**Folding four-rotor crop-spraying drone frame**

**Who and why**
- A rental firm lends spraying drones to small growers. Units travel in vans, are set up by a different person each week, and get knocked, dropped hard and put away dirty.
- We supply the frame with its tank, pump and nozzles. The firm adds rotor drives, flight controller, height radar and battery.

**Volume and price**
- 400 a year.
- Middle of the market: cost matters, but less than repairs and lost hire days.

**Must carry and accept**
- 10 L (10 kg) of water-based spray or liquid fertiliser.
- Four rotor drives of up to 1 kg each, 150 N peak thrust, propellers up to 30 in (762 mm); motors take M4 screws on circles of 25 to 48 mm.
- One 12-cell battery, 44.4 V, about 4.3 kg.

**Spraying**
- Flow adjustable from 1.0 to 1.8 L/min.
- Swath of at least 3 m from 2 m above the crop.

**Size and mass**
- Folds without tools, by one person, to 850 x 800 mm and 600 mm high, propellers aside.
- Frame with tank and pump: 5.5 kg.
- Take-off mass below 25 kg, full.

**Ground handling**
- Survives a full landing at 1 m/s.
- Stands full on a 20° slope without tipping.
- Nozzles stay at least 50 mm above flat ground.

**Environment**
- Spray drift, fertiliser, dust and sun; rinsed with a hose after each day. The electronics must stay dry.

**Repair**
- A bent arm, leg or boom is exchanged in the firm's workshop with hand tools and no glue.

The designer's answer:

**What the loads come to**

Full take-off mass is near 25 kg, so each rotor lifts about 61 N in hover and 150 N at its peak. The peak sizes the arms. A 1 m/s landing sizes the legs. The booms see little except shaking and crop strikes.

Two 762 mm propellers side by side need some 50 mm between their tips. A 1,200 mm motor diagonal puts neighbours 849 mm apart and leaves 86 mm. The tips also pass 48 mm outside the canopy's cut corners.

**Getting 1.2 m of arms into 850 x 800 mm**

Arms that fold down give the smaller footprint. But with the arms 440 mm up and the rotor 283 mm beyond the joint, each motor would hang 157 mm above the ground, facing outward, among skids and booms. In a rental van that is where the knocks land. I fold the arms sideways about upright pivots instead. The motors stay upright and high, and thrust makes no torque about the fold axis.

The joint sits 317 mm from the centre. After 135° each outer arm lies along one side of the body, its motor axis 273 mm from the centre line.

The booms reach 736 mm from the side tubes. Folded forward in one piece they would make the package over 1 m long, so each has a second hinge. The root folds 90° forward and the outer half 175° back. Folded, the frame measures about 760 x 705 mm.

**Where the heavy things go**

The tank hangs between the legs and the battery lies in a channel in its top. A pack on top of the canopy would sit more than 200 mm higher. The hull holds about 12.1 L inside, the filler spouts add 0.35 L and the channel takes 1.6 L, which leaves roughly 10.8 L. Two fillers stand on spouts in front of the legs, one on each side.

**Metal where carbon would be lighter**

Carbon arms and legs would save mass. After a hard landing, though, a laminate can be cracked inside and look sound, and hired units are rarely reported as dropped. A bent aluminium tube shows. I take 7075-T6 for the outer arms' tubes, the landing gear's tubes and the centre plates, and accept the weight.

- **Outer arm:** 35 x 0.8 mm tube. At the hinge clamp's mouth, 150 N x 231 mm = 34.7 N m; over 718 mm³ that is 48 MPa.
- **Inner arm:** an A356 investment casting. It flares from a 40 mm spigot to a 58 x 50 mm root between the plates, which tube stock can't do. At the clamp, 150 N x 337 mm over 1,680 mm³ is 30 MPa. Its core draws out of the root, so the tapped ribs run out into the flare.
- **Centre plates:** 2 mm below and 1.5 mm above, 50 mm apart. The root moment of about 68 N m becomes 1.4 kN in each plate, some 230 N for each of six M3 screws.

**A joint that latches itself**

Two milled 6061 halves meet face to face. Thrust tries to open the lower edge: 150 N x 283 mm = 42.5 N m, over 22.2 mm from the upper edge to the pins, is 1.9 kN. The 5 mm pivot and the lock pin share it at about 1 kN each. The pin enters the catch by 4.2 mm, so the bearing pressure is 1,000 / (4.2 x 4.96) = 48 MPa.

A ramp on the catch pushes the sprung pin back as the arm swings in, so nobody has to remember to lock it. The pin is hardened 420 stainless. Its bush unscrews for cleaning. Disc springs at the pivot give friction that keeps a folded arm folded.

**Booms that give way**

A ball plunger holds each boom hinge open. At its weakest, 36 N in a 4 mm seat gives about 70 N sideways; at 30 mm from the pivot that is 2.1 N m, against an estimated 0.4 N m of drag. If the outer boom strikes something in forward flight, it folds back. The inner half can't, since its root folds only forward. The tubes are 20 x 1 mm phenolic laminate. The booms rise 5.5°, which lifts the outer nozzles 52 mm above the inner ones.

**Legs, skids and clamps**

Four 20 x 0.8 mm legs splay 20° to skids 576 mm apart and 490 mm long, in foam sleeves. I estimate 610 N at each foot in a 1 m/s landing on a slippery floor: 610 N x 126 mm = 77 N m, over 223 mm³ = 345 MPa. 7075 yields near 500 MPa; 6061, near 275 MPa, would bend.

Fittings clamp with M3 pinch screws. On the tees, tank brackets and boom roots a set screw also enters a drilled hole in the tube, which sets place and angle. A replacement leg or skid therefore needs no measuring.

**Processes at 400 frames**

- **Hinges, mounts, tees and boom fittings:** milled 6061, black anodised. Numbers run from 800 to 3,200 a year over many shapes, too few each to repay casting dies.
- **Tank:** rotomoulded HDPE, whose tool is cheap beside a blow mould. A natural, UV-stabilised grade lets the level show through the wall. Threaded inserts are melted into blind bosses, so no screw hole reaches the liquid.
- **Canopy:** vacuum-formed ABS with 3° of draft.
- **Nozzle clamps:** eight alike per frame, which repays a small injection mould in glass-filled nylon.
- **Tubes:** sawn; the metal ones are also drilled in a jig. Small plates are routed laminate.

**Current, wires and liquid**

Hover draws about 60 A by estimate, and full thrust about 240 A for seconds. The battery plug is rated 150 A, 300 A peak, on two 6 AWG leads. Each arm has 12 AWG leads and 60 A plugs. Rotor rails carry no fuse, since a blown one would drop the aircraft. Three springy turns of harness in each outer tube pay out what the fold takes.

The bought 12 V, 45 W diaphragm pump gives 4 L/min open and bypasses at 5 bar. A 12 mm hose feeds a tee, then 8 mm lines run to four size 01 flat-fan nozzles. A size 01 tip passes 0.39 L/min at 3 bar, so 1.8 L/min needs 4.0 bar and 1.0 L/min needs 1.2 bar.

**Building and mending it**

The tank gets its inserts, necks, outlet, battery plate and pump deck first. The landing gear is clamped to its brackets. The lower plate, with the inner arms on it, is screwed to the leg sockets; power board, tray and top plate follow. Then come hinges, outer arms, booms, hoses and the canopy. Four screws release the pump deck, and its open slot clears the outlet, so it can be lowered on its hoses while the tank is full.

**Check against the brief**

- 10 L: volume met, about 10.8 L. Carrying it isn't shown: liquid and battery hang from four M4 inserts in HDPE, at 14.3 kg x 98 m/s² / 4 = 350 N each in a 1 m/s landing, plus the tank's and pump's own share. Their pull-out and creep are to be tested.
- Rotor drives: propellers met, 86 mm between tips; motor slots met, 25 to 48 mm circles; at 150 N the arms and lock pin hold by calculation (tube 48 of 500 MPa, casting 30 of at least 80, catch 48 of 275, pin in bending 1,000 N x 3.5 mm / 12 mm³ = 292 of over 600), while the motor mount and the whole arm under proof load are to be tested.
- Battery: carried on the tank under two straps. There is 117 mm of height below the centre plate, less the battery leads, so the fit of the firm's pack is to be tested.
- Flow 1.0 to 1.8 L/min: the nozzles pass it between 1.2 and 4.0 bar. Whether the pump still gives 1.8 L/min at 4 bar, and how evenly it runs at the low end, are to be tested.
- Swath 3 m: outer nozzles are 1.93 m apart; to be tested in flight.
- Folded size: met, about 760 x 705 x 514 mm. No tools, one person: met, with 14 N at a lock knob and under 15 N at a boom's end, but the 11 mm lock knobs are small for gloved fingers, so wider ones must be tried.
- Frame mass 5.5 kg: missed. I estimate 6.7 kg, the price of metal: 6.3 kg of pieces and 0.4 kg of leads and hoses. Carbon, the large saving, would hide its cracks, so I ask the firm: are 1.2 kg more acceptable if the take-off limit holds?
- Below 25 kg: missed with rotor drives of 1 kg each, at the 10 L line and more so with a brimful tank. With 10 L I estimate 6.7 + 10 + 4.3 + 4 = 25.0 kg. Nothing is left for flight controller and radar, and a tank filled to the brim goes further over the limit: 25.0 + 0.8 = 25.8 kg. Drives of 0.85 kg would give back 4 x 0.15 = 0.6 kg at the 10 L line, so I ask the firm what its drives weigh. Sprayer tanks need about 5% of headroom for foam, so this one keeps its size and has a 10 L fill line moulded on each side, 303 mm above the ground. Rotomoulded walls vary, so the line is to be proved with 10 kg of water in the first tanks; whether lighter drives, flight controller and radar then keep the whole below 25 kg is to be tested on the scales.
- Landing at 1 m/s: to be tested. The skids' locating holes lie near their stretched lower side, so I look there first. With the load at mid-sleeve, 610 N x 100 mm over 223 mm³ gives up to 274 MPa, which the notch can take past 500 MPa: the holes must move to the skids' sides.
- 20° slope: met; with the centre of mass about 330 mm up it tips near 36°. The tank has no baffles, so slosh is to be tested.
- Nozzle clearance: met, 71 mm with the booms open and 58 mm with them folded, when the inner nozzles lose the booms' rise. Side tubes 15 mm lower on the legs would leave only 43 mm there. Of the 8 mm to spare, foam pressed flat would take 6. The folded booms' sag is to be measured; beyond 2 mm, the side tubes must go higher. The radar's loose plug hangs lower until it is connected.
- Hose rinse: missed in the motor mounts, elsewhere to be tested. Peak thrust parts the hinge faces slightly and eases their O-ring. The motor mounts are open below, so the speed controllers and plugs in them need sealing of their own: our power and throttle plugs there must become sealed types, and the firm's controllers must be potted ones with plugs to match. The two lead holes in each mount are only 2 mm apart, so the room for sealed plugs has to be worked out first. The radar's plug hangs outside, where a servo plug would let the water in, so it is a sealed three-pin type; its other half comes in the box, for the radar's lead. The battery plug hangs outside too and has a rubber cap for the rinse.
- Fertiliser, dust and sun: missed at the brass hose fittings and tank inserts, which ammonia in fertiliser attacks; they must become stainless. The canopy's ABS turns brittle in sun and needs a UV-stable top layer. Corrosion elsewhere and dust in the locks are to be tested.
- Repair: met for arms, legs and booms, which are screwed or clamped; the screws go back with threadlocker. A new motor mount also needs its power leads resoldered.
- Price: not costed; the parts must be priced at 400 a year before release.

The model below still has the open plugs in its motor mounts, the locating holes under its skids, the brass fittings and inserts, and a canopy of plain ABS. They must be put right before its release.

design.py (build123d, millimetres) builds the pieces and their assembly, and ends with product, the parts list, where each made piece names the folder of its shop programs. Part 1 of 3:

FILE: design.py
"""Folding 10 L spraying quadcopter frame, as the kit is sold: without rotor drives, flight controller and battery."""
import math
from functools import cache

from build123d import *


# ---------------------------------------------------------------- sizes
LEAD_IN = 0.5                    # chamfer at the mouth of every clamp bore
CLAMP_PLAY = 0.1                 # clamp bores over their tube, which is drawn, ground or milled to size
SLIT, SLIT_SAW_D, DRILL_POINT = 1, 50, 118
M3, M3_CORE, M3_CLEAR = 3, 2.5, 3.4
M4, M4_CLEAR = 4, 4.5
FINE_FILLET, WIDE_FILLET = 3.2, 5.2
LOCATE_HOLE = 3.1                # in a tube, for the tip of a locating or safety screw

# Centre body; heights count from the plane of the arms
ARM_Z, MOTOR_R = 440, 600
ARM_ANGLES = (45, 135, 225, 315)
WALL_ANGLES = (0, 90, 180, 270)
PLATE_T, TOP_T, PLATE_GAP = 2, 1.5, 50
LOWER_HALF, TOP_HALF, PLATE_CORNER, SEAT_HALF = 140, 136, 166, 29
HATCH_W, HATCH_R = 176, 36
FLOOR_T, FLOOR_RIB, FLOOR_BOSS = 0.6, 8, 5                         # the lower plate's pockets under the hatch
BAND_FROM, BAND_TO, BAND_SPAN = 102, 126, (10, 60)                 # pockets and windows between the hatch and the rim
CANOPY_HALF, CANOPY_CORNER, CANOPY_WALL, CANOPY_DRAFT = 140, 171, 1.02, 3   # the least wall that 2 mm sheet draws to
CANOPY_RIM, CANOPY_EAVE, CANOPY_TOP, CROWN_R, CANOPY_R = -28, 30, 74, 450, 10
PANEL_HALF, PANEL_RAMP, PANEL_RISE = 62, 7, 2.5
SHOULDER = ((30, 0, 1), (36, 1.5, 0.9), (42, 6, 0.7), (50, 14, 0.5), (58, 24, 0.3), (66, 36, 0.2), (76, 54, 0.2))   # height, inset, share of the panel
NOTCH_W, NOTCH_TOP, NOTCH_R, NOTCH_AT, NOTCH_FLARE = 66, 29, 16, 168, 35
POST_R, POST_W, POST_T, POST_NOSE = 125, 7, 6, 10
SEAL_IN, SEAL_LEN, SEAL_T, SEAL_SQUEEZE, SEAL_MITRE = 134, 187, 3, 0.8, 1.5

# Power board and tray
BOARD_HALF, BOARD_CORNER, BOARD_T, BOARD_PITCH = 55, 62, 2, 45
BOARD_POST, TRAY_POST, POST_STUD, TRAY_W = 15, 15, 8, 60
BOARD_Z = -PLATE_GAP / 2 + BOARD_POST
XT60 = dict(r=49, pitch=7.2, hole=2.7, w=15.6, h=8.4, body=12, nose=7, plug=16, anchor=(6, 6.75), leg=(1.7, 0.6), minus=-1)   # AMASS XT60PW
XT30 = dict(r=44, pitch=5, hole=1.9, w=10.2, h=5.2, body=10, nose=5, plug=11, anchor=(5, 5.5), leg=(1, 1), minus=1)           # AMASS XT30PW
MAIN_Y, MAIN_PITCH, MAIN_HOLE = 40, 14, 5.8
MAIN_LEAD, ARM_LEAD, PUMP_LEAD, SIGNAL_LEAD = 8.5, 4.5, 4, 3       # 6 AWG, 12 AWG, two-core, three-core
HARNESS_D, SIGNAL_PITCH = 10, 4.5                                  # an arm's three leads in their sleeve; the signal leads beside the pump's supply
GROMMETS = {"main": ((0, MAIN_Y), 26), "pump": ((86, 0), 16)}      # place, hole

# Inner arm
ROOT_R, ROOT_LEN, ROOT_W, ROOT_EDGE = 126, 50, 58, 12
ARM_D, FLARE_END, ARM_WALL, SPIGOT_WALL = 40, 134, 1.2, 1.5
FLARE = ((0, 0), (0.25, 0.29), (0.6, 0.64), (1, 1))                # share of the length, share of the change from box to round
ROOT_HOLES, RIB_Y, RIB_W, RIB_T = (9, 22, 35), 13.5, 6, 4.5        # ribs in the root's roof and floor, tapped for the plates' screws
RING_T, RING_SQUEEZE, RING_STRETCH = 10, 0.8, 0.7
RING_RUN, RING_SEAT, RUN_STRETCH = 1.6, 1.2, 0.3                   # the run under the arm is squeezed to its seat's depth

# Arm hinge; x counts from the joint face
HINGE_R, FOLD = 317, 135                                           # the arms fold sideways
PIVOT_Y, KNUCKLE_R, PIVOT_D, PIVOT_HOLE = 28.5, 5, 5, 5.05
FLANGE_BACK, FLANGE_FRONT, FLANGE_HALF, FLANGE_EDGE = -36, 23.2, 22.2, 9
FIXED_T, FIXED_LEN, FIXED_OD, FIXED_FLOOR = 14, 54, 44, 21
SWING_T, SWING_LEN, SWING_OD = 7, 52, 40
TONGUE_HALF, EAR_TOP, PIVOT_WASHER, PIVOT_SPRING = 7.5, 15, 1, 1.15   # the fork's gaps: a nylon washer below, disc springs above
EARS = ((TONGUE_HALF + PIVOT_SPRING, EAR_TOP), (-EAR_TOP, -TONGUE_HALF - PIVOT_WASHER))
WIRE_BORE, GROOVE_ID, GROOVE_W, GROOVE_DEPTH = 29, 32, 2.6, 1.5    # face groove for an O-ring 32 x 2
LUG_LEN, LUG_HALF, LUG_OUT, SLIT_RUN = 8, 7, 2, 16
SAFETY_IN, KEEL_WALL, KEEL_HALF = 22, 3.2, 3.5
RELIEF_D, RELIEF_X, RELIEF_FLOOR = 37, -4, 2                       # lightening
RELIEF_HOLES = {d: [(y, side * z) for side in (1, -1) for y, z in spots] for d, spots in ((7, ((-17, 17), (17, 17))), (12, ((-27, 13.7),)))}
CATCH_Y, CATCH_W, CATCH_H, CATCH_LEN = -24, 8.4, 12, 19
CATCH_LAND, CATCH_NOSE = 2.3, 0.6                                            # full metal between hole and ramp; the ramp's tip
POCKET_Y, POCKET_W, POCKET_H, POCKET_DEPTH = -24.5, 10, 12.3, 19.4
LOCK_X, LOCK_D, LOCK_TIP, LOCK_TRAVEL, CATCH_HOLE = -5.5, 5, -24, 5.5, 5.2
PIN_BODY, PIN_GUIDE_D, PIN_EDGE, PIN_PLAY = 12, 3.5, 0.3, 0.04
BUSH_THREAD, BUSH_PITCH, BUSH_IN, BUSH_RELIEF = 8, 0.75, 6.4, 1.2
BUSH_D, BUSH_COLLAR, BUSH_FLATS, BUSH_BARREL, BUSH_OUT, BUSH_END = 10, 4, 8, 7, 15, 1.3
BUSH_SEAT = POCKET_Y - POCKET_W / 2 - FLANGE_BACK
KNOB_D, KNOB_LEN = 11, 3
SPRING_OD, SPRING_WIRE, SPRING_COILS, SPRING_FREE = 4.8, 0.6, 9, 16.5        # 5 N seated, 14 N pulled
SPRING_LEN = LOCK_TIP - PIN_BODY - (FLANGE_BACK - BUSH_OUT + BUSH_END)
PIN_LEN = LOCK_TIP - (FLANGE_BACK - BUSH_OUT - KNOB_LEN)
ARM_LEN = HINGE_R - FIXED_FLOOR - ROOT_R
BUNG_T, BUNG_SQUEEZE, BUNG_GRIP = 3, 0.3, 0.3

# Outer arm and motor mount; x counts from the rotor axis
TUBE_D, TUBE_WALL, TUBE_LEN, TUBE_FROM = 35, 0.8, 228, 2
COIL_R, COIL_PITCH, COIL_FROM = 11, 62, 22                         # the harness's slack
COIL_TURNS, COIL_EASE = 3, 3                                       # it opens and closes over so many quarter turns
MOUNT_NECK, MOUNT_WAIST, MOUNT_HIP, MOUNT_NOSE = -95, -60, -35, 17
NECK_R, HIP_HALF, NOSE_R = 20.5, 38, 40
MOUNT_TOP, MOUNT_BOTTOM, MOUNT_DECK, MOUNT_WALL, MOUNT_EDGE = 14, -11, 2.5, 1.3, 1
HUMP_END, POCKET_FROM, BULKHEAD_T, MOUNT_RELIEF_D = -46, -49, 2, 33
SEAM_X, SEAM_DEPTH, SEAM_ANGLE = -85, 0.5, 26                      # the seam across the socket, behind its pinch lugs
PANEL_Z, PANEL_HOLE, PANEL_PITCH, PANEL_SCREW_HOLE, PANEL_FLANGE = 3, 15, 25, 3.5, (34, 16, 3)   # for an AMASS XT60E-F socket
THROTTLE_Z, THROTTLE_HOLE = -10.7, 8.5                             # passes a servo plug
MOUNT_FLOOR = HINGE_R + TUBE_FROM + TUBE_LEN - MOTOR_R
MOUNT_LUG_Y, MOUNT_LUG_W, MOUNT_LUG_TOP, MOUNT_LUG_BOTTOM = 24, 9, 8, -9
SHAFT_HOLE, SLOT_FROM, SLOT_TO, SLOT_W, OUTER_HOLES_R = 13, 12.5, 24, 4.2, 34   # M4 motor screws on circles of 25 to 48
WINDOW_X, WINDOW_W, WINDOW_H, WINDOW_R = -30.5, 25, 26, 9
KIDNEY_IN, KIDNEY_OUT, KIDNEY_ANGLE = 20, 34, 33
DAMPER_X, DAMPER_GROOVE_D, DAMPER_GROOVE_W, MOUNT_SAFETY_X = (-82, -59), 37.4, 2, -70   # O-rings 35 x 1.5

# Clamps on 20 mm tube
SMALL_D, GEAR_WALL, BOOM_WALL, COLLAR_D = 20, 0.8, 1, 24
PINCH_AT, PINCH_OUT, PINCH_HALF, PINCH_PITCH = 16, 19.5, 5, 7

# Landing gear
SKID_X, SKID_LEN, SLEEVE_D, SLEEVE_LEN, SLEEVE_GRIP = 288, 490, 32, 160, 1.5
SPLAY, LEG_Y, LEG_LEN = 20, 65, 396
SKID_Z, SIDE_Z, BRACKET_Z = SLEEVE_D / 2, 145, 334                 # the side tubes' height keeps the folded booms' nozzles 58 off the ground
UNDER_Z = ARM_Z - PLATE_GAP / 2 - PLATE_T
TEE_BLOCK, TEE_FLOOR, TEE_LEN, TEE_LOCATE, TEE_HOLLOW = 13, 12, 38, 20, 16
SOCKET_BLOCK, SOCKET_LEN, FOOT_T, FOOT_IN, FOOT_OUT = 20, 54, 6, -51, -7
FOOT_HOLES_X, FOOT_HOLES_Y, FOOT_WINDOW = (100, 128), 7, 13
SOCKET_FLOOR = (UNDER_Z - SKID_Z) / math.cos(math.radians(SPLAY)) - TEE_FLOOR - LEG_LEN
SIDE_LEN = 2 * (LEG_Y - TEE_FLOOR)
BRACKET_T, BRACKET_REACH, BRACKET_TIP, HANGER_X, HANGER_SEAT, SPOT_D = 16, 38, 7, 136, 4, 10

# Tank
TANK_WALL = 3
TANK_ROWS = ((160, 64, 30), (205, 135, 50), (236, 160, 55), (280, 163, 55), (322, 156, 50))   # height, half width, corner radius
TANK_BOTTOM, TANK_PARTING, TANK_TOP = TANK_ROWS[0][0], TANK_ROWS[3][0], TANK_ROWS[4][0]
TANK_EDGE, TANK_BLEND = 12, 20
CHANNEL_Z, CHANNEL_HALF, CHANNEL_FLARE, CHANNEL_R = 287, 68, 6, 8
FILL_Z, FILL_HALF, FILL_LEN = 303, 160, 60                         # a step in each side wall, whose upper edge marks 10 L
SCOOP_HALF, SCOOP_Y, SCOOP_DEPTH = 30, -140, 3.5
FILLER_X, FILLER_Y, EAR_ROOT = 204, -107, 132
EAR_ROWS = ((244, 141, 17), (280, FILLER_X, 27), (326, FILLER_X, 25.5))      # height, centre of the outer end, half width
EAR_Z, EAR_EDGE = EAR_ROWS[-1][0], 6
NECK_D, NECK_PITCH, NECK_LEN, NECK_SPIGOT, NECK_BORE = 38, 4, 19, 33, 28
CAP_D, CAP_LEN, CAP_T, CAP_RELIEF, CAP_EDGE, VENT_D = 52, 21, 3, 5, 3, 1
CAP_THREAD, CAP_SKIRT_D = 6, 46                                              # off in under two and a half turns
GASKET_T, GASKET_SET = 2, 1.6
OUTLET_X, OUTLET_D, OUTLET_SPIGOT, OUTLET_LEN = -40, 26, 20, 14
G14, G14_PITCH, G18, G18_PITCH = 13.16, 1.337, 9.73, 0.907                   # pipe threads G1/4 and G1/8
NUT_D, NUT_FLANGE, NUT_RIM, NUT_LEN, NUT_POCKET = 5.6, 8, 1, 9.5, 11         # heat-set inserts M4, 6.3 over their knurls, in blind pockets
PORT_RING, OUTLET_RING = (10, 1), (13, 2)                                    # O-rings at the pipe threads: bore, cord
BATTERY_W, BATTERY_LEN, BATTERY_Y, BATTERY_HOLES = 120, 190, 28, (48, 80)
STRAP_W, STRAP_T, STRAP_X, STRAP_Y, STRAP_SLOT, BATTERY_LIFT = 25, 1, 52, 45, 4, 3
PAD_LEN, PAD_W, PAD_T, PAD_CORNER, PAD_HOLE = 112, 16, 3, 3, 9
BATTERY_Z = CHANNEL_Z + NUT_RIM + BATTERY_LIFT

# Pump deck
DECK_HOLES, DECK_LIFT = (48, 40), 6
DECK_Z = TANK_BOTTOM - NUT_RIM - DECK_LIFT - PLATE_T
DECK_X, DECK_Y, DECK_STEP, DECK_SLOT = (-62, 92), (-52, 138), (44, 50), 30
PUMP_AT, PUMP_DROP, PUMP_FEET, FOOT_RUBBER = (10, -18), 29, (24, 26), 4
PUMP_MOTOR_D, PUMP_MOTOR_LEN, PUMP_HEAD, PUMP_HEAD_LEN, PORT_Y, PORT_LEN = 44, 72, 54, 46, 14, 20
PUMP_Z = DECK_Z - FOOT_RUBBER - PUMP_DROP
CONTROLLER_AT, CONTROLLER_SIZE, CONTROLLER_PITCH = (72, -4), (34, 56, 18), 44
HOSE_TEE_AT, HOSE_TEE_PITCH, HOSE_TEE_DROP, HOSE_TEE_ARM, HOSE_TEE_LUG = (24, 142), 30, 11, 26, 8
HOSE_TEE_Z = PUMP_Z + HOSE_TEE_DROP                                # on spacers, in line with the pump's delivery port
RADAR_W, RADAR_LEN, RADAR_X, RADAR_Y, RADAR_PITCH, RADAR_HOLES = 56, 76, -34, 131, 40, 42

# Booms; stations count from the side tube
BOOM_RISE, ROOT_AT, MID_AT, NOZZLES_AT, TIES_AT = 5.5, 30, 390, (182, 725), (315, 566)
ROOT_FOLD, MID_FOLD = 90, 175                                      # folded, the frame is 760 wide
ROOT_HOLLOW_X, ROOT_HOLLOW_D = -10, 17
BOOM_PIVOT, BOOM_KNUCKLE, BOOM_PIVOT_D, BOOM_HOLE, BOOM_HALF = 18, 5, 4, 4.1, 12.3
BOOM_FLANGE, BOOM_SLEEVE, BOOM_FLOOR, BOOM_TONGUE, BOOM_FORK = 9, 38, 3, 5, 5.8
FINGER_LEN, FINGER_HALF, FINGER_BACK, FINGER_GAP, FINGER_BEVEL = 10.5, 6, -25, 0.3, 8   # the socket's finger carries the catch
DETENT_X, DETENT_D, DETENT_DEPTH = -4.5, 4, 0.6                    # the ball's seat
PLUNGER_D, PLUNGER_PITCH, PLUNGER_LEN, BALL_D, BALL_STROKE = 8, 1.25, 16, 4.5, 1.5   # GN 615 M8
BALL_SUNK = round(BALL_D / 2 - math.sqrt(BALL_D ** 2 - DETENT_D ** 2) / 2, 2)
CLAMP_W, CLAMP_LEN, CLAMP_H, CLAMP_GAP, CLAMP_WALL, CLAMP_EAR, CLAMP_SCREW_Y, CLAMP_DRAFT = 22, 50, 13.5, 0.5, 2.6, 4.5, 18, 1.5
INNER_BOOM = MID_AT - ROOT_AT - 2 * BOOM_FLOOR
OUTER_BOOM = NOZZLES_AT[1] + CLAMP_W / 2 - MID_AT - BOOM_FLOOR
PORT_DROP, PORT_OUT, FITTING_LEN, COLLET_LEN, NOZZLE_DROP = 40, 22, 24, 5, 70
HOSE_D, FEED_HOSE_D, TAIL_D, TAIL_LAP, TIE_ROLL = 8, 12, 10, 14, 60

FROM_BASE = (Align.CENTER, Align.CENTER, Align.MIN)
X, Y, Z = Vector(1, 0, 0), Vector(0, 1, 0), Vector(0, 0, 1)


# ---------------------------------------------------------------- features that several pieces share
def sin(angle):
    return math.sin(math.radians(angle))


def cos(angle):
    return math.cos(math.radians(angle))


def tan(angle):
    return math.tan(math.radians(angle))


def turned(x, y, angle):
    return x * cos(angle) - y * sin(angle), x * sin(angle) + y * cos(angle)


def corners(x, y):
    return [(-x, -y), (x, -y), (x, y), (-x, y)]


def rod(at, along, d, length, mode=Mode.ADD):
    with Locations(Plane(origin=at, z_dir=along)):
        Cylinder(d / 2, length, align=FROM_BASE, mode=mode)


def hole(at, along, d, depth):
    rod(at, along, d, depth, Mode.SUBTRACT)


def lead_in(at, along, d):
    with Locations(Plane(origin=at, z_dir=along)):
        Cone(d / 2 + LEAD_IN, d / 2, LEAD_IN, align=FROM_BASE, mode=Mode.SUBTRACT)


def clamp_bore(at, along, tube, depth):
    hole(at, along, tube + CLAMP_PLAY, depth)
    lead_in(at, along, tube + CLAMP_PLAY)


def blind_m3(at, along, depth):
    """Tapped to depth, and drilled three pitches further."""
    hole(at, along, M3, depth)
    hole(at, along, M3_CORE, depth + 1.5)


def pinch_hole(at, along, half):
    """Clear under the head, tapped beyond the slit that passes through at."""
    hole(at, -along, M3_CLEAR, half + 1)
    hole(at, along, M3, half + 1)


def saw_slit(at, run, side, length):
    """What the slitting saw leaves, its centre ending at `at` after a run of that length."""
    with BuildSketch(Plane(origin=at, x_dir=run, z_dir=run.cross(side))) as cut:
        with Locations((-length / 2, 0)):
            SlotCenterToCenter(length, SLIT_SAW_D)
    extrude(cut.sketch, SLIT / 2, both=True, mode=Mode.SUBTRACT)


def saw_offset(tube):
    """The saw's centre from the bore's axis: it reaches 1.5 into the bore."""
    return tube / 2 - 1.5 + SLIT_SAW_D / 2


def lugged_circle(plane, d, left, right, half):
    """A collar's outline with pinch lugs that reach left and right of it."""
    with BuildSketch(plane) as outline:
        Circle(d / 2)
        with Locations(((right - left) / 2, 0)):
            Rectangle(left + right, 2 * half)
        fillet([v for v in outline.vertices() if abs(abs(v.Y) - half) < 0.01 and abs(math.hypot(v.X, v.Y) - d / 2) < 0.01], FINE_FILLET)
    return outline.sketch


def slit_end(mouth, along, side, screws):
    return mouth - along * (screws * PINCH_PITCH - 5) + side * saw_offset(SMALL_D)


def small_collar(base, along, side, length, screws):
    """A barrel for 20 mm tube with a pinch lug toward side at its mouth; returns the mouth."""
    mouth = Vector(base) + along * length
    rod(base, along, COLLAR_D, length)
    extrude(lugged_circle(Plane(origin=mouth, x_dir=side, z_dir=-along), COLLAR_D, 0, PINCH_OUT, PINCH_HALF), screws * PINCH_PITCH)
    saw_slit(slit_end(mouth, along, side, screws), -along, side, SLIT_SAW_D)
    return mouth


def pinch_stations(screws):
    return [(k + 0.5) * PINCH_PITCH for k in range(screws)]


def heel(pivot, floor, angle, reach):
    """The corner of a knuckle that the other half's floor meets when the hinge has folded by angle."""
    x, y = turned(reach, floor - pivot, angle)
    return x, pivot + y


def stop_knuckle(pivot, r, floor, angle, back, reach):
    """The fixed half's knuckle: round toward the joint, with a flat heel that ends the fold."""
    tangent = heel(pivot, pivot - r, angle, 0)
    with BuildSketch() as outline:
        with BuildLine():
            ThreePointArc((0, pivot - r), heel(pivot, pivot - r, angle / 2, 0), tangent)
            Polyline(tangent, heel(pivot, floor, angle, reach / 2), heel(pivot, floor, angle, reach),
                     (2 - back, pivot + r), (-back, pivot + r - 2), (-back, floor), (0, floor), (0, pivot - r))
        make_face()
    return outline.sketch


def swing_knuckle(pivot, r, floor, back):
    """The moving half's knuckle."""
    with BuildSketch() as outline:
        with BuildLine():
            ThreePointArc((0, pivot - r), (-r, pivot), (0, pivot + r))
            Polyline((0, pivot + r), (back - 2, pivot + r), (back, pivot + r - 2), (back, floor), (0, floor), (0, pivot - r))
        make_face()
    return outline.sketch


def octagon(half, corner):
    cut = corner * math.sqrt(2) - half
    return [turned(half, y, a) for a in WALL_ANGLES for y in (-cut, cut)]


def sawn_tube(d, wall, length, locating=()):
    """locating: (station, side) of each hole through one wall."""
    with BuildPart() as tube:
        rod((0, 0, 0), X, d, length)
        hole((0, 0, 0), X, d - 2 * wall, length)
        for x, side in locating:
            hole((x, 0, 0), side, LOCATE_HOLE, d)
    return tube.part


# ---------------------------------------------------------------- centre body
def panel_line(half, panel, rise):
    return [(half, -panel - PANEL_RAMP), (half + rise, -panel), (half + rise, panel), (half, panel + PANEL_RAMP)]


def canopy_outline(z, inset, share=1):
    half, cut = CANOPY_HALF - inset, (CANOPY_CORNER - inset) * math.sqrt(2) - (CANOPY_HALF - inset)
    wall = [(half, -cut), *panel_line(half, PANEL_HALF * half / CANOPY_HALF, PANEL_RISE * share), (half, cut)]
    with BuildSketch(Plane.XY.offset(z)) as outline:
        Polygon(*[turned(x, y, a) for a in WALL_ANGLES for x, y in wall], align=None)
        fillet(outline.vertices(), CANOPY_R)
    return outline.sketch


def wall_inset(z):
    return (z - CANOPY_EAVE) * tan(CANOPY_DRAFT)


@cache
def canopy_body(wall, rim):
    """The canopy's outside, or its inside if a wall is given, down to rim."""
    rows = []
    for k, (z, inset, share) in enumerate(SHOULDER):
        before, after = SHOULDER[max(k - 1, 0)], SHOULDER[min(k + 1, len(SHOULDER) - 1)]
        lean = math.degrees(math.atan2(after[1] - before[1], after[0] - before[0])) if k else 0
        rows.append((z - wall * sin(lean), inset + wall * cos(lean), share))
    with BuildPart() as body:
        loft([canopy_outline(*row) for row in rows])
        with Locations((0, 0, CANOPY_TOP - CROWN_R)):
            Sphere(CROWN_R - wall, rotation=(90, -90, 0), mode=Mode.INTERSECT)
        loft([canopy_outline(rim, wall_inset(rim) + wall), canopy_outline(*rows[0])], ruled=True)
    return body.part


def notch_half(r):
    """The notch widens outward, so that its sides cross the walls without a knife edge."""
    return NOTCH_W / 2 + (r - NOTCH_AT) * tan(NOTCH_FLARE)


def notch_outline(plane, half, grow, bottom):
    with BuildSketch(plane) as outline:
        with Locations((0, (NOTCH_TOP + grow + bottom) / 2)):
            Rectangle(2 * (half + grow), NOTCH_TOP + grow - bottom)
        fillet(outline.vertices().group_by(Axis.Y)[-1], NOTCH_R + grow)
    return outline.sketch


WALL_AT = CANOPY_HALF + PANEL_RISE - wall_inset(0)                 # the panel's outside, where its screw sits
WALL_NORMAL = Vector(cos(CANOPY_DRAFT), 0, sin(CANOPY_DRAFT))


def make_canopy():
    with BuildPart() as canopy:
        add(canopy_body(0, CANOPY_RIM))
        add(canopy_body(CANOPY_WALL, CANOPY_RIM - 5), mode=Mode.SUBTRACT)
        for a in ARM_ANGLES:
            loft([notch_outline(Plane.YZ.offset(r), notch_half(r), 0, CANOPY_RIM - 5).rotate(Axis.Z, a) for r in (NOTCH_AT - 8, NOTCH_AT + 10)], ruled=True, mode=Mode.SUBTRACT)
        for a in WALL_ANGLES:
            hole((X * WALL_AT + WALL_NORMAL).rotate(Axis.Z, a), -WALL_NORMAL.rotate(Axis.Z, a), M3_CLEAR, 5)
    return canopy.part


ROOT_SCREWS = [turned(ROOT_R + x, y, a) for a in ARM_ANGLES for x in ROOT_HOLES for y in (-RIB_Y, RIB_Y)]
POST_SCREWS = [turned(POST_R, 0, a) for a in WALL_ANGLES]
SOCKET_SCREWS = [(sx * x, sy * LEG_Y + y) for sx, sy in corners(1, 1) for x in FOOT_HOLES_X for y in (-FOOT_HOLES_Y, FOOT_HOLES_Y)]
BOARD_SCREWS = corners(BOARD_PITCH / 2, BOARD_PITCH / 2)


def band_openings(angles):
    """One on each side of a canopy post."""
    near, far = BAND_SPAN
    with BuildSketch(mode=Mode.PRIVATE) as openings:
        for a in angles:
            with Locations(*[turned((BAND_FROM + BAND_TO) / 2, side * (near + far) / 2, a) for side in (1, -1)]):
                RectangleRounded(BAND_TO - BAND_FROM, far - near, 8, rotation=a)
    return openings.sketch


def make_lower_plate():
    """Closes the body from below; a tongue at each corner seats a sealing ring."""
    root, tip = LOWER_HALF * math.sqrt(2) - SEAT_HALF, PLATE_CORNER + RING_T
    side = [*panel_line(LOWER_HALF, PANEL_HALF, PANEL_RISE), *[turned(x, y * SEAT_HALF, ARM_ANGLES[0]) for x, y in ((root, -1), (tip, -1), (tip, 1), (root, 1))]]
    with BuildPart() as plate:
        with BuildSketch() as outline:
            Polygon(*[turned(x, y, a) for a in WALL_ANGLES for x, y in side], align=None)
            fillet(outline.vertices(), FINE_FILLET)
            with Locations(*ROOT_SCREWS, *POST_SCREWS, *SOCKET_SCREWS, *BOARD_SCREWS):
                Circle(M3_CLEAR / 2, mode=Mode.SUBTRACT)
            for at, d in GROMMETS.values():
                with Locations(at):
                    Circle(d / 2, mode=Mode.SUBTRACT)
        extrude(amount=PLATE_T)
        with BuildSketch(Plane.XY.offset(PLATE_T)) as pockets:
            Rectangle(HATCH_W, HATCH_W)
            for a in ARM_ANGLES[:2]:
                Rectangle(2 * HATCH_W, FLOOR_RIB, rotation=a, mode=Mode.SUBTRACT)
            land = MAIN_Y + GROMMETS["main"][1] / 2 + FLOOR_BOSS
            Polygon((0, 0), (land, land), (-land, land), align=None, mode=Mode.SUBTRACT)
            with Locations(GROMMETS["pump"][0]):
                Rectangle(*[GROMMETS["pump"][1] + 2 * FLOOR_BOSS] * 2, mode=Mode.SUBTRACT)
            fillet(pockets.vertices(), WIDE_FILLET)
            add(band_openings(WALL_ANGLES[1::2]))                               # the bands that carry the legs stay whole
        extrude(amount=FLOOR_T - PLATE_T, mode=Mode.SUBTRACT)
        with Locations((0, 0, PLATE_T)), PolarLocations(tip, 4, ARM_ANGLES[0]):
            Box(2 * RING_T, 3 * SEAT_HALF, 2 * RING_SEAT, mode=Mode.SUBTRACT)
    return plate.part


def make_top_plate():
    with BuildPart() as plate:
        with BuildSketch() as outline:
            Polygon(*octagon(TOP_HALF, PLATE_CORNER), align=None)
            fillet(outline.vertices(), 4)
            RectangleRounded(HATCH_W, HATCH_W, HATCH_R, mode=Mode.SUBTRACT)
            add(band_openings(WALL_ANGLES), mode=Mode.SUBTRACT)
            with Locations(*ROOT_SCREWS, *POST_SCREWS):
                Circle(M3_CLEAR / 2, mode=Mode.SUBTRACT)
        extrude(amount=TOP_T)
    return plate.part


POST_FACE = X * (WALL_AT - POST_R) - WALL_NORMAL * CANOPY_WALL
POST_THREAD = 10


def make_canopy_post():
    """Spaces the plates, and its nose takes a canopy screw."""
    lean, half, high = POST_NOSE / 2 * tan(CANOPY_DRAFT), POST_W / 2, PLATE_GAP / 2
    nose = POST_FACE.X + POST_FACE.Z * tan(CANOPY_DRAFT)
    with BuildPart() as post:
        with BuildSketch(Plane.XZ):
            Polygon((-half, -high), (half, -high), (half, -POST_NOSE), (nose + lean, -POST_NOSE / 2), (nose - lean, POST_NOSE / 2), (half, POST_NOSE), (half, high), (-half, high), align=None)
        extrude(amount=POST_T / 2, both=True)
        for way in (1, -1):
            blind_m3((0, 0, way * high), Z * -way, POST_THREAD)
        blind_m3(POST_FACE, -WALL_NORMAL, POST_THREAD)
    return post.part


def make_edge_seal():
    """Foam strip on the lower plate, from one sealing ring to the next; the canopy's skirt squeezes its 2.7 mm overhang by 30 per cent."""
    with BuildPart() as seal:
        extrude(Pos(-SEAL_IN, 0) * canopy_outline(0, wall_inset(-PLATE_GAP / 2) + CANOPY_WALL - SEAL_SQUEEZE), SEAL_T)
        with BuildSketch() as ends:
            Rectangle(20, SEAL_LEN, align=(Align.MIN, Align.CENTER))
            chamfer(ends.vertices().group_by(Axis.X)[0], SEAL_MITRE)
        extrude(amount=SEAL_T, mode=Mode.INTERSECT)
    return seal.part


def socket_pins(kind, angle):
    return [turned(kind["r"], y, angle) for y in (-kind["pitch"] / 2, kind["pitch"] / 2)]


def anchor_legs(kind, r, play):
    """The two soldered legs that take the plug's pull off a socket's pins."""
    (ahead, aside), (long, wide) = kind["anchor"], kind["leg"]
    with BuildSketch() as legs:
        with Locations((r + ahead, -aside), (r + ahead, aside)):
            SlotOverall(long - play, wide - play) if long > wide else Circle((wide - play) / 2)
    return legs.sketch


AUX_ANGLES = (0, 180)                                              # pump, and the buyer's flight controller
MAIN_PADS = [(-MAIN_PITCH / 2, MAIN_Y), (MAIN_PITCH / 2, MAIN_Y)]


def make_power_board():
    with BuildPart() as board:
        with BuildSketch():
            Polygon(*octagon(BOARD_HALF, BOARD_CORNER), align=None)
            for spots, d in ((BOARD_SCREWS, 3.2), (MAIN_PADS, MAIN_HOLE),
                             ([p for a in ARM_ANGLES for p in socket_pins(XT60, a)], XT60["hole"]),
                             ([p for a in AUX_ANGLES for p in socket_pins(XT30, a)], XT30["hole"])):
                with Locations(*spots):
                    Circle(d / 2, mode=Mode.SUBTRACT)
            for kind, angles in ((XT60, ARM_ANGLES), (XT30, AUX_ANGLES)):
                for a in angles:
                    add(anchor_legs(kind, kind["r"], 0).rotate(Axis.Z, a), mode=Mode.SUBTRACT)
        extrude(amount=BOARD_T)
    return board.part


def make_tray():
    """Takes the buyer's flight controller; the slots are for its strap."""
    with BuildPart() as tray:
        with BuildSketch():
            RectangleRounded(TRAY_W, TRAY_W, 5)
            with Locations(*BOARD_SCREWS):
                Circle(M3_CLEAR / 2, mode=Mode.SUBTRACT)
            with GridLocations(BOARD_PITCH, 0, 2, 1):
                SlotOverall(24, 4, rotation=90, mode=Mode.SUBTRACT)
        extrude(amount=PLATE_T)
    return tray.part


# ---------------------------------------------------------------- arms
def arm_section(x, change, wall=0):
    """Eight tangent arcs: the root's rounded box at change 0, the 40 mm round at 1."""
    cy, cz = (ROOT_W / 2 - ROOT_EDGE) * (1 - change), (PLATE_GAP / 2 - ROOT_EDGE) * (1 - change)
    r = ROOT_EDGE + (ARM_D / 2 - ROOT_EDGE) * change - wall
    low, high = 3 + 27 * change, 90 - 30 * change
    a, m, b = [(cy + r * cos(t), cz + r * sin(t)) for t in (low, (low + high) / 2, high)]
    side, top = a[0] + a[1] * tan(low / 2), b[1] + b[0] * tan((90 - high) / 2)
    with BuildSketch(Plane.YZ.offset(x)) as section:
        with BuildLine():
            for s in (1, -1):
                ThreePointArc((s * a[0], -s * a[1]), (s * side, 0), (s * a[0], s * a[1]))
                ThreePointArc(*[(s * y, s * z) for y, z in (a, m, b)])
                if change:
                    ThreePointArc((s * b[0], s * b[1]), (0, s * top), (-s * b[0], s * b[1]))
                else:
                    Line((s * b[0], s * b[1]), (-s * b[0], s * b[1]))
                ThreePointArc(*[(-s * y, s * z) for y, z in (b, m, a)])
        make_face()
    return section.sketch


@cache
def inner_arm_outside():
    with BuildPart() as body:
        extrude(arm_section(0, 0), ROOT_LEN, dir=X)
        loft([arm_section(ROOT_LEN + (FLARE_END - ROOT_LEN) * t, change) for t, change in FLARE])
        extrude(arm_section(FLARE_END, 1), ARM_LEN - FLARE_END, dir=X)
    return body.part


@cache
def inner_arm_core(past):
    """The room inside, which runs past both ends. The ribs run out into the flare, so that it draws from the root."""
    with BuildPart() as core:
        extrude(arm_section(-past, 0, ARM_WALL), ROOT_LEN + past, dir=X)
        loft([arm_section(ROOT_LEN + (FLARE_END - ROOT_LEN) * t, change, ARM_WALL + (SPIGOT_WALL - ARM_WALL) * t) for t, change in FLARE])
        extrude(arm_section(FLARE_END, 1, SPIGOT_WALL), ARM_LEN + past - FLARE_END, dir=X)
        with BuildSketch(Plane.YZ.offset(-past)):
            with Locations(*corners(RIB_Y, PLATE_GAP / 2)):
                RectangleRounded(RIB_W, 2 * RIB_T, 1)
        extrude(amount=FLARE_END, mode=Mode.SUBTRACT)
    return core.part


ARM_SAFETY_X = HINGE_R - FIXED_LEN + SAFETY_IN - ROOT_R


def make_inner_arm():
    with BuildPart() as arm:
        add(inner_arm_outside())
        add(inner_arm_core(2), mode=Mode.SUBTRACT)
        for x in ROOT_HOLES:
            for y in (-RIB_Y, RIB_Y):
                hole((x, y, -PLATE_GAP / 2), Z, M3, PLATE_GAP)
        hole((ARM_SAFETY_X, 0, 0), -Z, LOCATE_HOLE, ARM_D)
    return arm.part


def make_sealing_ring():
    """Soft, 30 Shore A. Stretched over the arm's root; fills the canopy's notch, and below it the seat on the lower plate's tongue."""
    with BuildPart() as ring:
        extrude(notch_outline(Plane.YZ, NOTCH_W / 2, RING_SQUEEZE, RUN_STRETCH - RING_RUN - PLATE_GAP / 2), RING_T)
        fillet(ring.edges().filter_by(Axis.X).group_by(Axis.Z)[0], 3)
        for sink in (0, RING_STRETCH - RUN_STRETCH):
            extrude(Pos(0, 0, -sink) * arm_section(0, 0, RING_STRETCH), RING_T, dir=X, mode=Mode.SUBTRACT)
    return ring.part


def pinch_y(od):
    return od / 2 + LUG_OUT


def keeled_circle(plane, d, reach):
    """A sleeve's outline, drawn down to a flat keel that gives the safety screw its seat and thread."""
    lean = math.degrees(math.atan2(KEEL_HALF, reach) + math.acos(d / 2 / math.hypot(KEEL_HALF, reach)))
    x, y = turned(0, -d / 2, lean)
    with BuildSketch(plane) as outline:
        with BuildLine():
            ThreePointArc((x, y), (0, d / 2), (-x, y))
            Polyline((-x, y), (-KEEL_HALF, -reach), (KEEL_HALF, -reach), (x, y))
        make_face()
    return outline.sketch


def arm_sleeve(way, start, length, od, tube, floor):
    """A hinge half's sleeve along way * x: slit on both sides, with two pinch lugs and a safety screw underneath."""
    mouth, reach = X * way * length, pinch_y(od) + LUG_LEN / 2
    middle = way * (length - LUG_LEN / 2)
    extrude(keeled_circle(Plane.YZ.offset(way * start), od, tube / 2 + KEEL_WALL), length - start, dir=X * way)
    with BuildPart(mode=Mode.PRIVATE) as lugs:
        extrude(lugged_circle(Plane.YZ.offset(middle), od, reach, reach, LUG_HALF), LUG_LEN / 2, both=True)
        with BuildSketch():
            with Locations((middle, 0)):
                RectangleRounded(LUG_LEN, 2 * reach, 2.8)
        extrude(amount=od, both=True, mode=Mode.INTERSECT)
        with Locations(*[(middle, side * (pinch_y(od) + 2), LUG_HALF) for side in (1, -1)]):
            Box(LUG_LEN, 10, 10, align=FROM_BASE, mode=Mode.SUBTRACT)          # flat seats for the heads
    add(lugs.part)
    clamp_bore(mouth, X * -way, tube, length - floor)
    hole(mouth, X * -way, WIRE_BORE, length)
    lead_in((0, 0, 0), X * way, WIRE_BORE)
    for side in (1, -1):
        saw_slit(X * way * (length - SLIT_RUN) + Y * side * saw_offset(tube), X * -way, Y * side, SLIT_SAW_D)
        pinch_hole(Vector(middle, side * pinch_y(od), 0), -Z, LUG_HALF + 3)
    hole((way * (length - SAFETY_IN), 0, 0), -Z, M3, od)


def flange_outline(back, front, half, edge):
    with BuildSketch(Plane.YZ) as outline:
        with Locations(((back + front) / 2, 0)):
            Rectangle(front - back, 2 * half)
        fillet(outline.vertices().group_by(Axis.X)[0], edge)
    return outline.sketch


def relief_holes(way, flange):
    for d, spots in RELIEF_HOLES.items():
        for y, z in spots:
            hole((0, y, z), X * way, d, flange - RELIEF_FLOOR)


def make_fixed_hinge():
    with BuildPart() as half:
        extrude(flange_outline(FLANGE_BACK, FLANGE_FRONT, FLANGE_HALF, FLANGE_EDGE), -FIXED_T)
        extrude(stop_knuckle(PIVOT_Y, KNUCKLE_R, FLANGE_FRONT, FOLD, FIXED_T, SWING_T - 1), TONGUE_HALF, both=True)
        arm_sleeve(-1, FIXED_T, FIXED_LEN, FIXED_OD, ARM_D, FIXED_FLOOR)
        hole((0, PIVOT_Y, -TONGUE_HALF), Z, PIVOT_HOLE, 2 * TONGUE_HALF)
        with BuildSketch(Plane.YZ):
            Circle(GROOVE_ID / 2 + GROOVE_W)
            Circle(GROOVE_ID / 2, mode=Mode.SUBTRACT)
        extrude(amount=-GROOVE_DEPTH, mode=Mode.SUBTRACT)
        with BuildSketch(Plane.YZ):
            with Locations((POCKET_Y, 0)):
                RectangleRounded(POCKET_W, POCKET_H, 2.1)
        extrude(amount=-POCKET_DEPTH, mode=Mode.SUBTRACT)
        hole((LOCK_X, FLANGE_BACK, 0), Y, BUSH_THREAD, POCKET_Y - FLANGE_BACK)
        hole((RELIEF_X, 0, 0), -X, RELIEF_D, FIXED_FLOOR)
        relief_holes(-1, FIXED_T)
    return half.part


RAMP = ((LOCK_X - CATCH_HOLE / 2 - CATCH_LAND, CATCH_Y - CATCH_W / 2), (-CATCH_LEN, CATCH_Y + CATCH_W / 2 - CATCH_NOSE))   # crest, nose


def make_swing_hinge():
    with BuildPart() as half:
        extrude(flange_outline(FLANGE_BACK, FLANGE_FRONT, FLANGE_HALF, FLANGE_EDGE), SWING_T)
        for low, high in EARS:
            extrude(Pos(0, 0, low) * swing_knuckle(PIVOT_Y, KNUCKLE_R, FLANGE_FRONT, SWING_T), high - low, dir=Z)
        arm_sleeve(1, SWING_T, SWING_LEN, SWING_OD, TUBE_D, TUBE_FROM)
        hole((0, PIVOT_Y, -EAR_TOP), Z, PIVOT_HOLE, 2 * EAR_TOP)
        with BuildSketch(Plane.YZ):
            with Locations((CATCH_Y, 0)):
                RectangleRounded(CATCH_W, CATCH_H, 2)
        extrude(amount=-CATCH_LEN)
        with BuildSketch():                                                     # the ramp starts beyond the lock pin's tip; swinging in, it meets the pin at 24 to 35 deg
            Polygon((-CATCH_LEN, CATCH_Y - CATCH_W / 2), *RAMP, align=None)
        extrude(amount=CATCH_H, both=True, mode=Mode.SUBTRACT)
        hole((LOCK_X, CATCH_Y - CATCH_W, 0), Y, CATCH_HOLE, 2 * CATCH_W)
        relief_holes(1, SWING_T)
    return half.part


def revolved(profile):
    """A turned piece from (radius, z) corners."""
    with BuildPart() as piece:
        with BuildSketch(Plane.XZ):
            Polygon(*profile, align=None)
        revolve(axis=Axis.Z)
    return piece.part


PIN_R, PIN_SHOULDER = (LOCK_D - PIN_PLAY) / 2, PIN_BODY + SPRING_LEN - LOCK_TRAVEL
PIN_PROFILE = [(0, 0), (PIN_R - PIN_EDGE, 0), (PIN_R, PIN_EDGE), (PIN_R, PIN_BODY), (PIN_GUIDE_D / 2, PIN_BODY), (PIN_GUIDE_D / 2, PIN_SHOULDER),
               (M3 / 2, PIN_SHOULDER), (M3 / 2, PIN_LEN - 0.3), (M3 / 2 - 0.3, PIN_LEN), (0, PIN_LEN)]


def make_lock_pin():
    """Hardened, tempered tough and ground; it rides up the catch's ramp, so the arm latches by itself. Pin, bush and ramp get waterproof PTFE grease."""
    return revolved(PIN_PROFILE)


BUSH_NECK_D, BUSH_STEM_HOLE, BUSH_FLAT_LEN = 6.9, 3.1, 3


def make_lock_bush():
    """Guides the pin right up to the catch, and comes out with it for cleaning. Its slim barrel leaves the knob's rim free for two fingers."""
    with BuildPart() as bush:
        rod((0, 0, 0), Z, BUSH_D, BUSH_COLLAR)
        rod((0, 0, 0), Z, BUSH_BARREL, BUSH_OUT)
        rod((0, 0, 0), -Z, BUSH_NECK_D, BUSH_RELIEF)
        rod((0, 0, -BUSH_RELIEF), -Z, BUSH_THREAD, BUSH_IN - BUSH_RELIEF)
        chamfer(bush.edges().sort_by(Axis.Z)[0], 0.4)
        hole((0, 0, -BUSH_IN), Z, LOCK_D, BUSH_IN + BUSH_OUT - BUSH_END)
        hole((0, 0, 0), Z, BUSH_STEM_HOLE, BUSH_OUT)
        with Locations(*[(0, side * (BUSH_FLATS / 2 + 1), BUSH_COLLAR - BUSH_FLAT_LEN) for side in (1, -1)]):
            Box(BUSH_D, 2, BUSH_FLAT_LEN, align=FROM_BASE, mode=Mode.SUBTRACT)  # for an 8 mm spanner
    return bush.part


def make_lock_knob():
    with BuildPart() as knob:
        rod((0, 0, 0), Z, KNOB_D, KNOB_LEN)
        chamfer(knob.edges().sort_by(Axis.Z)[-1], LEAD_IN)
        hole((0, 0, 0), Z, M3, KNOB_LEN)
    return knob.part


def make_lock_spring():
    return washer(SPRING_OD - 2 * SPRING_WIRE, SPRING_OD, SPRING_LEN)


TUBE_HOLES = [(x, -Z) for x in (SWING_LEN - SAFETY_IN - TUBE_FROM, MOUNT_SAFETY_X - MOUNT_FLOOR + TUBE_LEN)]


def make_outer_tube():
    return sawn_tube(TUBE_D, TUBE_WALL, TUBE_LEN, TUBE_HOLES)


MOUNT_LUG_X = MOUNT_NECK + MOUNT_LUG_W / 2
MOUNT_SLIT_X = MOUNT_NECK + SLIT_RUN
SEAM_SAW_R = NECK_R - SEAM_DEPTH + SLIT_SAW_D / 2
PANEL_SCREWS = [(side * PANEL_PITCH / 2, PANEL_Z) for side in (1, -1)]
BULKHEAD_HOLES = {PANEL_HOLE: [(0, PANEL_Z)], THROTTLE_HOLE: [(0, THROTTLE_Z)], PANEL_SCREW_HOLE: PANEL_SCREWS}


def paddle_outline():
    with BuildSketch() as outline:
        with BuildLine():
            side = FilletPolyline((MOUNT_NECK, NECK_R), (MOUNT_WAIST, NECK_R), (MOUNT_HIP, HIP_HALF), (MOUNT_NOSE, NOSE_R), radius=22)
            mirror(side, Plane.XZ)
            ThreePointArc((MOUNT_NOSE, NOSE_R), (MOUNT_NOSE + NOSE_R, 0), (MOUNT_NOSE, -NOSE_R))
            Line((MOUNT_NECK, NECK_R), (MOUNT_NECK, -NECK_R))
        make_face()
    return outline.sketch


def make_motor_mount():
    with BuildPart() as mount:
        extrude(Pos(0, 0, MOUNT_BOTTOM) * paddle_outline(), MOUNT_TOP - MOUNT_BOTTOM, dir=Z)
        with BuildSketch(Plane.YZ.offset(MOUNT_NECK)) as neck:                  # the tube socket swells above and below
            Circle(NECK_R)
            with Locations((0, (MOUNT_TOP + MOUNT_BOTTOM) / 2)):
                Rectangle(2 * NECK_R + 2, MOUNT_TOP - MOUNT_BOTTOM)
            fillet([v for v in neck.vertices() if 1 < abs(v.X) < NECK_R], WIDE_FILLET)
            Rectangle(2 * NECK_R, 3 * NECK_R, mode=Mode.INTERSECT)
        extrude(amount=HUMP_END - MOUNT_NECK)
        rim = mount.faces().filter_by(Plane.XY).filter_by_position(Axis.Z, MOUNT_TOP - 0.1, MOUNT_TOP + 0.1).edges()
        chamfer([e for e in rim if e.center().X > MOUNT_NECK + 1 and (e.center().X > HUMP_END + 1 or abs(e.center().Y) > NECK_R - 0.1)], MOUNT_EDGE)
        with BuildSketch(Plane.XZ):
            rise = NECK_R - MOUNT_TOP + 1
            Polygon((HUMP_END, MOUNT_TOP), (HUMP_END, MOUNT_TOP + rise), (HUMP_END - rise, MOUNT_TOP + rise), align=None)
            with Locations((POCKET_FROM, MOUNT_BOTTOM)):
                Rectangle(10, NECK_R, align=(Align.MIN, Align.MAX))
        extrude(amount=NECK_R, both=True, mode=Mode.SUBTRACT)
        with BuildSketch(Plane.XY.offset(MOUNT_LUG_BOTTOM)) as lugs:
            with Locations((MOUNT_LUG_X, 0)):
                SlotOverall(2 * MOUNT_LUG_Y + MOUNT_LUG_W, MOUNT_LUG_W, rotation=90)
            with Locations((MOUNT_NECK, 0)):
                Rectangle(3 * MOUNT_LUG_W, 2 * NECK_R, align=(Align.MIN, Align.CENTER))
            fillet([v for v in lugs.vertices() if abs(v.X - MOUNT_NECK - MOUNT_LUG_W) < 0.01 and abs(abs(v.Y) - NECK_R) < 0.01], FINE_FILLET)
        extrude(amount=MOUNT_LUG_TOP - MOUNT_LUG_BOTTOM)
        with BuildSketch(Plane.XY.offset(MOUNT_BOTTOM)) as pocket:              # open below, for the speed controller
            add(paddle_outline())
            offset(amount=-MOUNT_WALL)
            split(bisect_by=Plane.YZ.offset(POCKET_FROM))
            fillet(pocket.vertices().group_by(Axis.X)[0], 6.5)
        extrude(amount=MOUNT_TOP - MOUNT_DECK - MOUNT_BOTTOM, dir=Z, mode=Mode.SUBTRACT)
        with BuildSketch(Plane.XY.offset(MOUNT_TOP)) as windows:
            with BuildLine():
                Polyline(turned(2 * KIDNEY_OUT, 0, -KIDNEY_ANGLE), (0, 0), turned(2 * KIDNEY_OUT, 0, KIDNEY_ANGLE), close=True)
            make_face()
            Circle(KIDNEY_OUT, mode=Mode.INTERSECT)
            Circle(KIDNEY_IN, mode=Mode.SUBTRACT)
            fillet(windows.vertices().filter_by(lambda v: abs(v.Y) > 1), FINE_FILLET)
            Circle(SHAFT_HOLE / 2)
            with Locations((WINDOW_X, 0)):
                RectangleRounded(WINDOW_W, WINDOW_H, WINDOW_R)
            with PolarLocations((SLOT_FROM + SLOT_TO) / 2, 4, 45):
                SlotCenterToCenter(SLOT_TO - SLOT_FROM, SLOT_W)
            with PolarLocations(OUTER_HOLES_R, 4, 45):
                Circle(M3_CLEAR / 2)
        extrude(amount=-MOUNT_DECK, dir=Z, mode=Mode.SUBTRACT)
        clamp_bore((MOUNT_NECK, 0, 0), X, TUBE_D, MOUNT_FLOOR - MOUNT_NECK)
        hole((MOUNT_NECK, 0, 0), X, MOUNT_RELIEF_D, POCKET_FROM - BULKHEAD_T - MOUNT_NECK)
        for d, spots in BULKHEAD_HOLES.items():
            for y, z in spots:
                hole((POCKET_FROM, y, z), -X, d, BULKHEAD_T)
        for x in DAMPER_X:
            hole((x - DAMPER_GROOVE_W / 2, 0, 0), X, DAMPER_GROOVE_D, DAMPER_GROOVE_W)
        for side in (1, -1):
            saw_slit(Vector(MOUNT_SLIT_X, side * saw_offset(TUBE_D), 0), X, Y * side, SLIT_SAW_D)
            pinch_hole(Vector(MOUNT_LUG_X, side * MOUNT_LUG_Y, 0), -Z, -MOUNT_LUG_BOTTOM)
        with BuildSketch(Plane.YZ.offset(SEAM_X)):
            with BuildLine(mode=Mode.PRIVATE):
                saw_path = CenterArc((0, 0), SEAM_SAW_R, 90 - SEAM_ANGLE, 2 * SEAM_ANGLE)
            SlotArc(saw_path, SLIT_SAW_D)
        extrude(amount=SLIT / 2, both=True, mode=Mode.SUBTRACT)
        hole((MOUNT_SAFETY_X, 0, 0), -Z, M3, 2 * NECK_R)
    return mount.part


BUNG_D, BUNG_BORE = RELIEF_D + 2 * BUNG_SQUEEZE, HARNESS_D - 2 * BUNG_GRIP


def make_arm_bung():
    """Rubber disc in the fixed hinge half: it holds the harness in the middle of the bore, and keeps spray out of the body."""
    # drawn without the knife slit that lets it round the harness
    return washer(BUNG_BORE, BUNG_D, BUNG_T)


# ---------------------------------------------------------------- landing gear
def leg_x(z):
    return SKID_X - (z - SKID_Z) * tan(SPLAY)


def level(out, up):
    """(x, z) in a fitting whose z runs up the leg, of a point so far outboard and above its origin."""
    return turned(out, up, -SPLAY)


PLUMB = Vector(sin(SPLAY), 0, cos(SPLAY))                          # straight up, in such a fitting


def on_level(out, y, up):
    x, z = level(out, up)
    return Vector(x, y, z)


FOOT_HOLES = [on_level(x - leg_x(UNDER_Z), y, 0) for x in FOOT_HOLES_X for y in (-FOOT_HOLES_Y, FOOT_HOLES_Y)]
FOOT_MIDDLE = on_level(sum(FOOT_HOLES_X) / 2 - leg_x(UNDER_Z), 0, 0)

def make_leg_socket():
    half = COLLAR_D / 2
    crook = (-half, (half * sin(SPLAY) - FOOT_T) / cos(SPLAY))
    with BuildPart() as socket:
        with BuildSketch(Plane.XZ) as side:
            Polygon(level(FOOT_IN, 0), level(FOOT_IN, -FOOT_T), crook, (-half, -SOCKET_BLOCK), (half, -SOCKET_BLOCK), (half, 7 - SOCKET_BLOCK), level(FOOT_OUT, 0), align=None)
            fillet(side.vertices().sort_by_distance((*crook, 0))[0], WIDE_FILLET)
        extrude(amount=half, both=True)
        mouth = small_collar((0, 0, -SOCKET_BLOCK), -Z, -X, SOCKET_LEN - SOCKET_BLOCK, 2)
        clamp_bore(mouth, Z, SMALL_D, SOCKET_LEN - SOCKET_FLOOR)
        for s in pinch_stations(2):
            pinch_hole(mouth + Z * s - X * PINCH_AT, -Y, PINCH_HALF)
        for at in FOOT_HOLES:
            hole(at, -PLUMB, M3, 2 * FOOT_T)
        hole(FOOT_MIDDLE, -PLUMB, FOOT_WINDOW, FOOT_T + 1)
    return socket.part


TEE_LOCATING = [(Vector(0, 0, 0), -Z), (Z * TEE_LOCATE, X)]           # point on the tube's axis, side


def make_tee():
    """Clamps round one tube along y, and holds the end of another along z."""
    half = COLLAR_D / 2
    with BuildPart() as tee:
        with BuildSketch(Plane.XZ) as side:
            Circle(half)
            Rectangle(COLLAR_D, TEE_BLOCK, align=(Align.CENTER, Align.MIN))
            Rectangle(PINCH_OUT, 2 * PINCH_HALF, align=(Align.MIN, Align.CENTER))
            fillet([v for v in side.vertices() if abs(abs(v.Y) - PINCH_HALF) < 0.01 and 0 < v.X < PINCH_AT], FINE_FILLET)
        extrude(amount=half, both=True)
        mouth = small_collar((0, 0, TEE_BLOCK), Z, -X, TEE_LEN - TEE_BLOCK, 1)
        clamp_bore(mouth, -Z, SMALL_D, TEE_LEN - TEE_FLOOR)
        hole(mouth, -Z, TEE_HOLLOW, TEE_LEN)                                    # lightening
        pinch_hole(mouth - Z * pinch_stations(1)[0] - X * PINCH_AT, -Y, PINCH_HALF)
        clamp_bore((0, half, 0), -Y, SMALL_D, COLLAR_D)
        lead_in((0, -half, 0), Y, SMALL_D + CLAMP_PLAY)
        Box(PINCH_OUT, COLLAR_D, SLIT, align=(Align.MIN, Align.CENTER, Align.CENTER), mode=Mode.SUBTRACT)
        for y in (-PINCH_PITCH, PINCH_PITCH):
            pinch_hole(Vector(PINCH_AT, y, 0), Z, PINCH_HALF)
        for at, side in TEE_LOCATING:
            hole(at, side, M3, COLLAR_D)
    return tee.part


HANGER_AT = on_level(HANGER_X - leg_x(BRACKET_Z), 0, TANK_TOP + NUT_RIM - BRACKET_Z)   # where the bracket bears on the tank's nut


def make_tank_bracket():
    with BuildPart() as bracket:
        with BuildSketch() as plan:
            Circle(COLLAR_D / 2)
            Rectangle(PINCH_OUT, 2 * PINCH_HALF, align=(Align.MIN, Align.CENTER))
            with Locations((-BRACKET_REACH / 2, 0)):
                SlotCenterToCenter(BRACKET_REACH, 2 * BRACKET_TIP)
            fillet([v for v in plan.vertices() if abs(math.hypot(v.X, v.Y) - COLLAR_D / 2) < 0.01 and abs(v.Y) > 1], FINE_FILLET)
        extrude(amount=BRACKET_T / 2, both=True)
        split(bisect_by=Plane(origin=HANGER_AT, z_dir=PLUMB))                   # a level sole
        clamp_bore((0, 0, BRACKET_T / 2), -Z, SMALL_D, BRACKET_T)
        lead_in((0, 0, -BRACKET_T / 2), Z, SMALL_D + CLAMP_PLAY)
        Box(PINCH_OUT, SLIT, BRACKET_T, align=(Align.MIN, Align.CENTER, Align.CENTER), mode=Mode.SUBTRACT)
        pinch_hole(X * PINCH_AT, -Y, PINCH_HALF)
        hole((0, 0, 0), Y, M3, COLLAR_D)                                        # locating screw
        hole(HANGER_AT, PLUMB, M4_CLEAR, BRACKET_T)
        hole(HANGER_AT + PLUMB * HANGER_SEAT, PLUMB, SPOT_D, BRACKET_T)
    return bracket.part


def up_leg(z):
    return (z - SKID_Z) / cos(SPLAY) - TEE_FLOOR


# Each clamp's locating screw enters one of these, and so sets its place and angle.
TEE_STATION, BOOM_UP = TEE_LOCATE - TEE_FLOOR, Vector(0, sin(BOOM_RISE), cos(BOOM_RISE))
LEG_HOLES = [(TEE_STATION, -Z), (up_leg(SIDE_Z), Y), (up_leg(SIDE_Z), -Y), (up_leg(BRACKET_Z), Y)]
SKID_HOLES = [(SKID_LEN / 2 + y, Vector(0, -sin(SPLAY), -cos(SPLAY))) for y in (-LEG_Y, LEG_Y)]
SIDE_HOLES = [*[(x, Vector(0, cos(SPLAY), -sin(SPLAY))) for x in (TEE_STATION, SIDE_LEN - TEE_STATION)], (SIDE_LEN / 2, BOOM_UP), (SIDE_LEN / 2, -BOOM_UP)]


def make_leg():
    return sawn_tube(SMALL_D, GEAR_WALL, LEG_LEN, LEG_HOLES)


def make_skid():
    return sawn_tube(SMALL_D, GEAR_WALL, SKID_LEN, SKID_HOLES)


def make_side_tube():
    return sawn_tube(SMALL_D, GEAR_WALL, SIDE_LEN, SIDE_HOLES)


SLEEVE_WALL = (SLEEVE_D - SMALL_D + SLEEVE_GRIP) / 2


def make_skid_sleeve():
    """Stretched over the skid."""
    return sawn_tube(SLEEVE_D, SLEEVE_WALL, SLEEVE_LEN)


# ---------------------------------------------------------------- tank
def inset_rows(rows, wall):
    """(height, half width) rows of a wall, moved inward by wall; the first and last lie on flat ends."""
    slopes = [(b[1] - a[1]) / (b[0] - a[0]) for a, b in zip(rows, rows[1:])]
    lines = [(s, a[1] - s * a[0] - wall * math.hypot(1, s)) for s, a in zip(slopes, rows)]
    heights = [rows[0][0] + wall, *((q[1] - p[1]) / (p[0] - q[0]) for p, q in zip(lines, lines[1:])), rows[-1][0] - wall]
    return [(z, s * z + c) for z, (s, c) in zip(heights, [*lines, lines[-1]])]


def edges_at(part, z):
    return [e for e in part.edges() if abs(e.bounding_box().min.Z - z) < 0.01 and abs(e.bounding_box().max.Z - z) < 0.01]


@cache
def tank_ear(wall):
    """The spout that carries a filler, in front of the leg."""
    with BuildPart() as ear:
        for k, (z, end, half) in enumerate(EAR_ROWS):
            sink = (0.6, 0.6, -1)[k] * wall
            with BuildSketch(Plane.XY.offset(z + sink)):
                with Locations(((EAR_ROOT + end) / 2, FILLER_Y)):
                    SlotCenterToCenter(end - EAR_ROOT, 2 * (half - wall))
        loft(ruled=True)
        fillet(edges_at(ear, EAR_Z - wall), EAR_EDGE - wall)
        fillet(edges_at(ear, TANK_PARTING + 0.6 * wall), EAR_EDGE + 2 - wall)
    return ear.part


@cache
def tank_hull(wall):
    rows = inset_rows(TANK_ROWS, wall)
    with BuildPart() as body:
        for (z, half), (_, _, corner) in zip(rows, TANK_ROWS):
            with BuildSketch(Plane.XY.offset(z)):
                RectangleRounded(2 * half, 2 * half, corner - wall)
        loft(ruled=True)
        for k, r in ((0, TANK_BLEND), (1, TANK_BLEND), (2, TANK_BLEND), (4, TANK_EDGE)):
            fillet(edges_at(body, rows[k][0]), r - wall)
        with BuildSketch(Plane.XZ) as channel:                                  # the battery lies in this channel
            floor, top, half = CHANNEL_Z - wall, TANK_TOP - wall + 0.05, CHANNEL_HALF + wall
            side = [(half, floor), (half + CHANNEL_FLARE, top), (half + 30, top), (half + 30, top + 20)]
            Polygon(*side, *[(-x, z) for x, z in reversed(side)], align=None)
            fillet(channel.vertices().group_by(Axis.Y)[0], CHANNEL_R + wall)
            fillet([v for v in channel.vertices() if abs(abs(v.X) - half - CHANNEL_FLARE) < 0.01], CHANNEL_R - wall)
        extrude(amount=200, both=True, mode=Mode.SUBTRACT)
        with BuildSketch(Plane.XY.offset(CHANNEL_Z - SCOOP_DEPTH - wall)):       # finger scoop at its front edge
            with Locations((0, SCOOP_Y - 20)):
                grow = wall * tan(30)
                RectangleRounded(2 * (SCOOP_HALF + grow), 2 * (20 + grow), 8 + grow)
        extrude(amount=SCOOP_DEPTH + 1, taper=-30, mode=Mode.SUBTRACT)
    return body.part
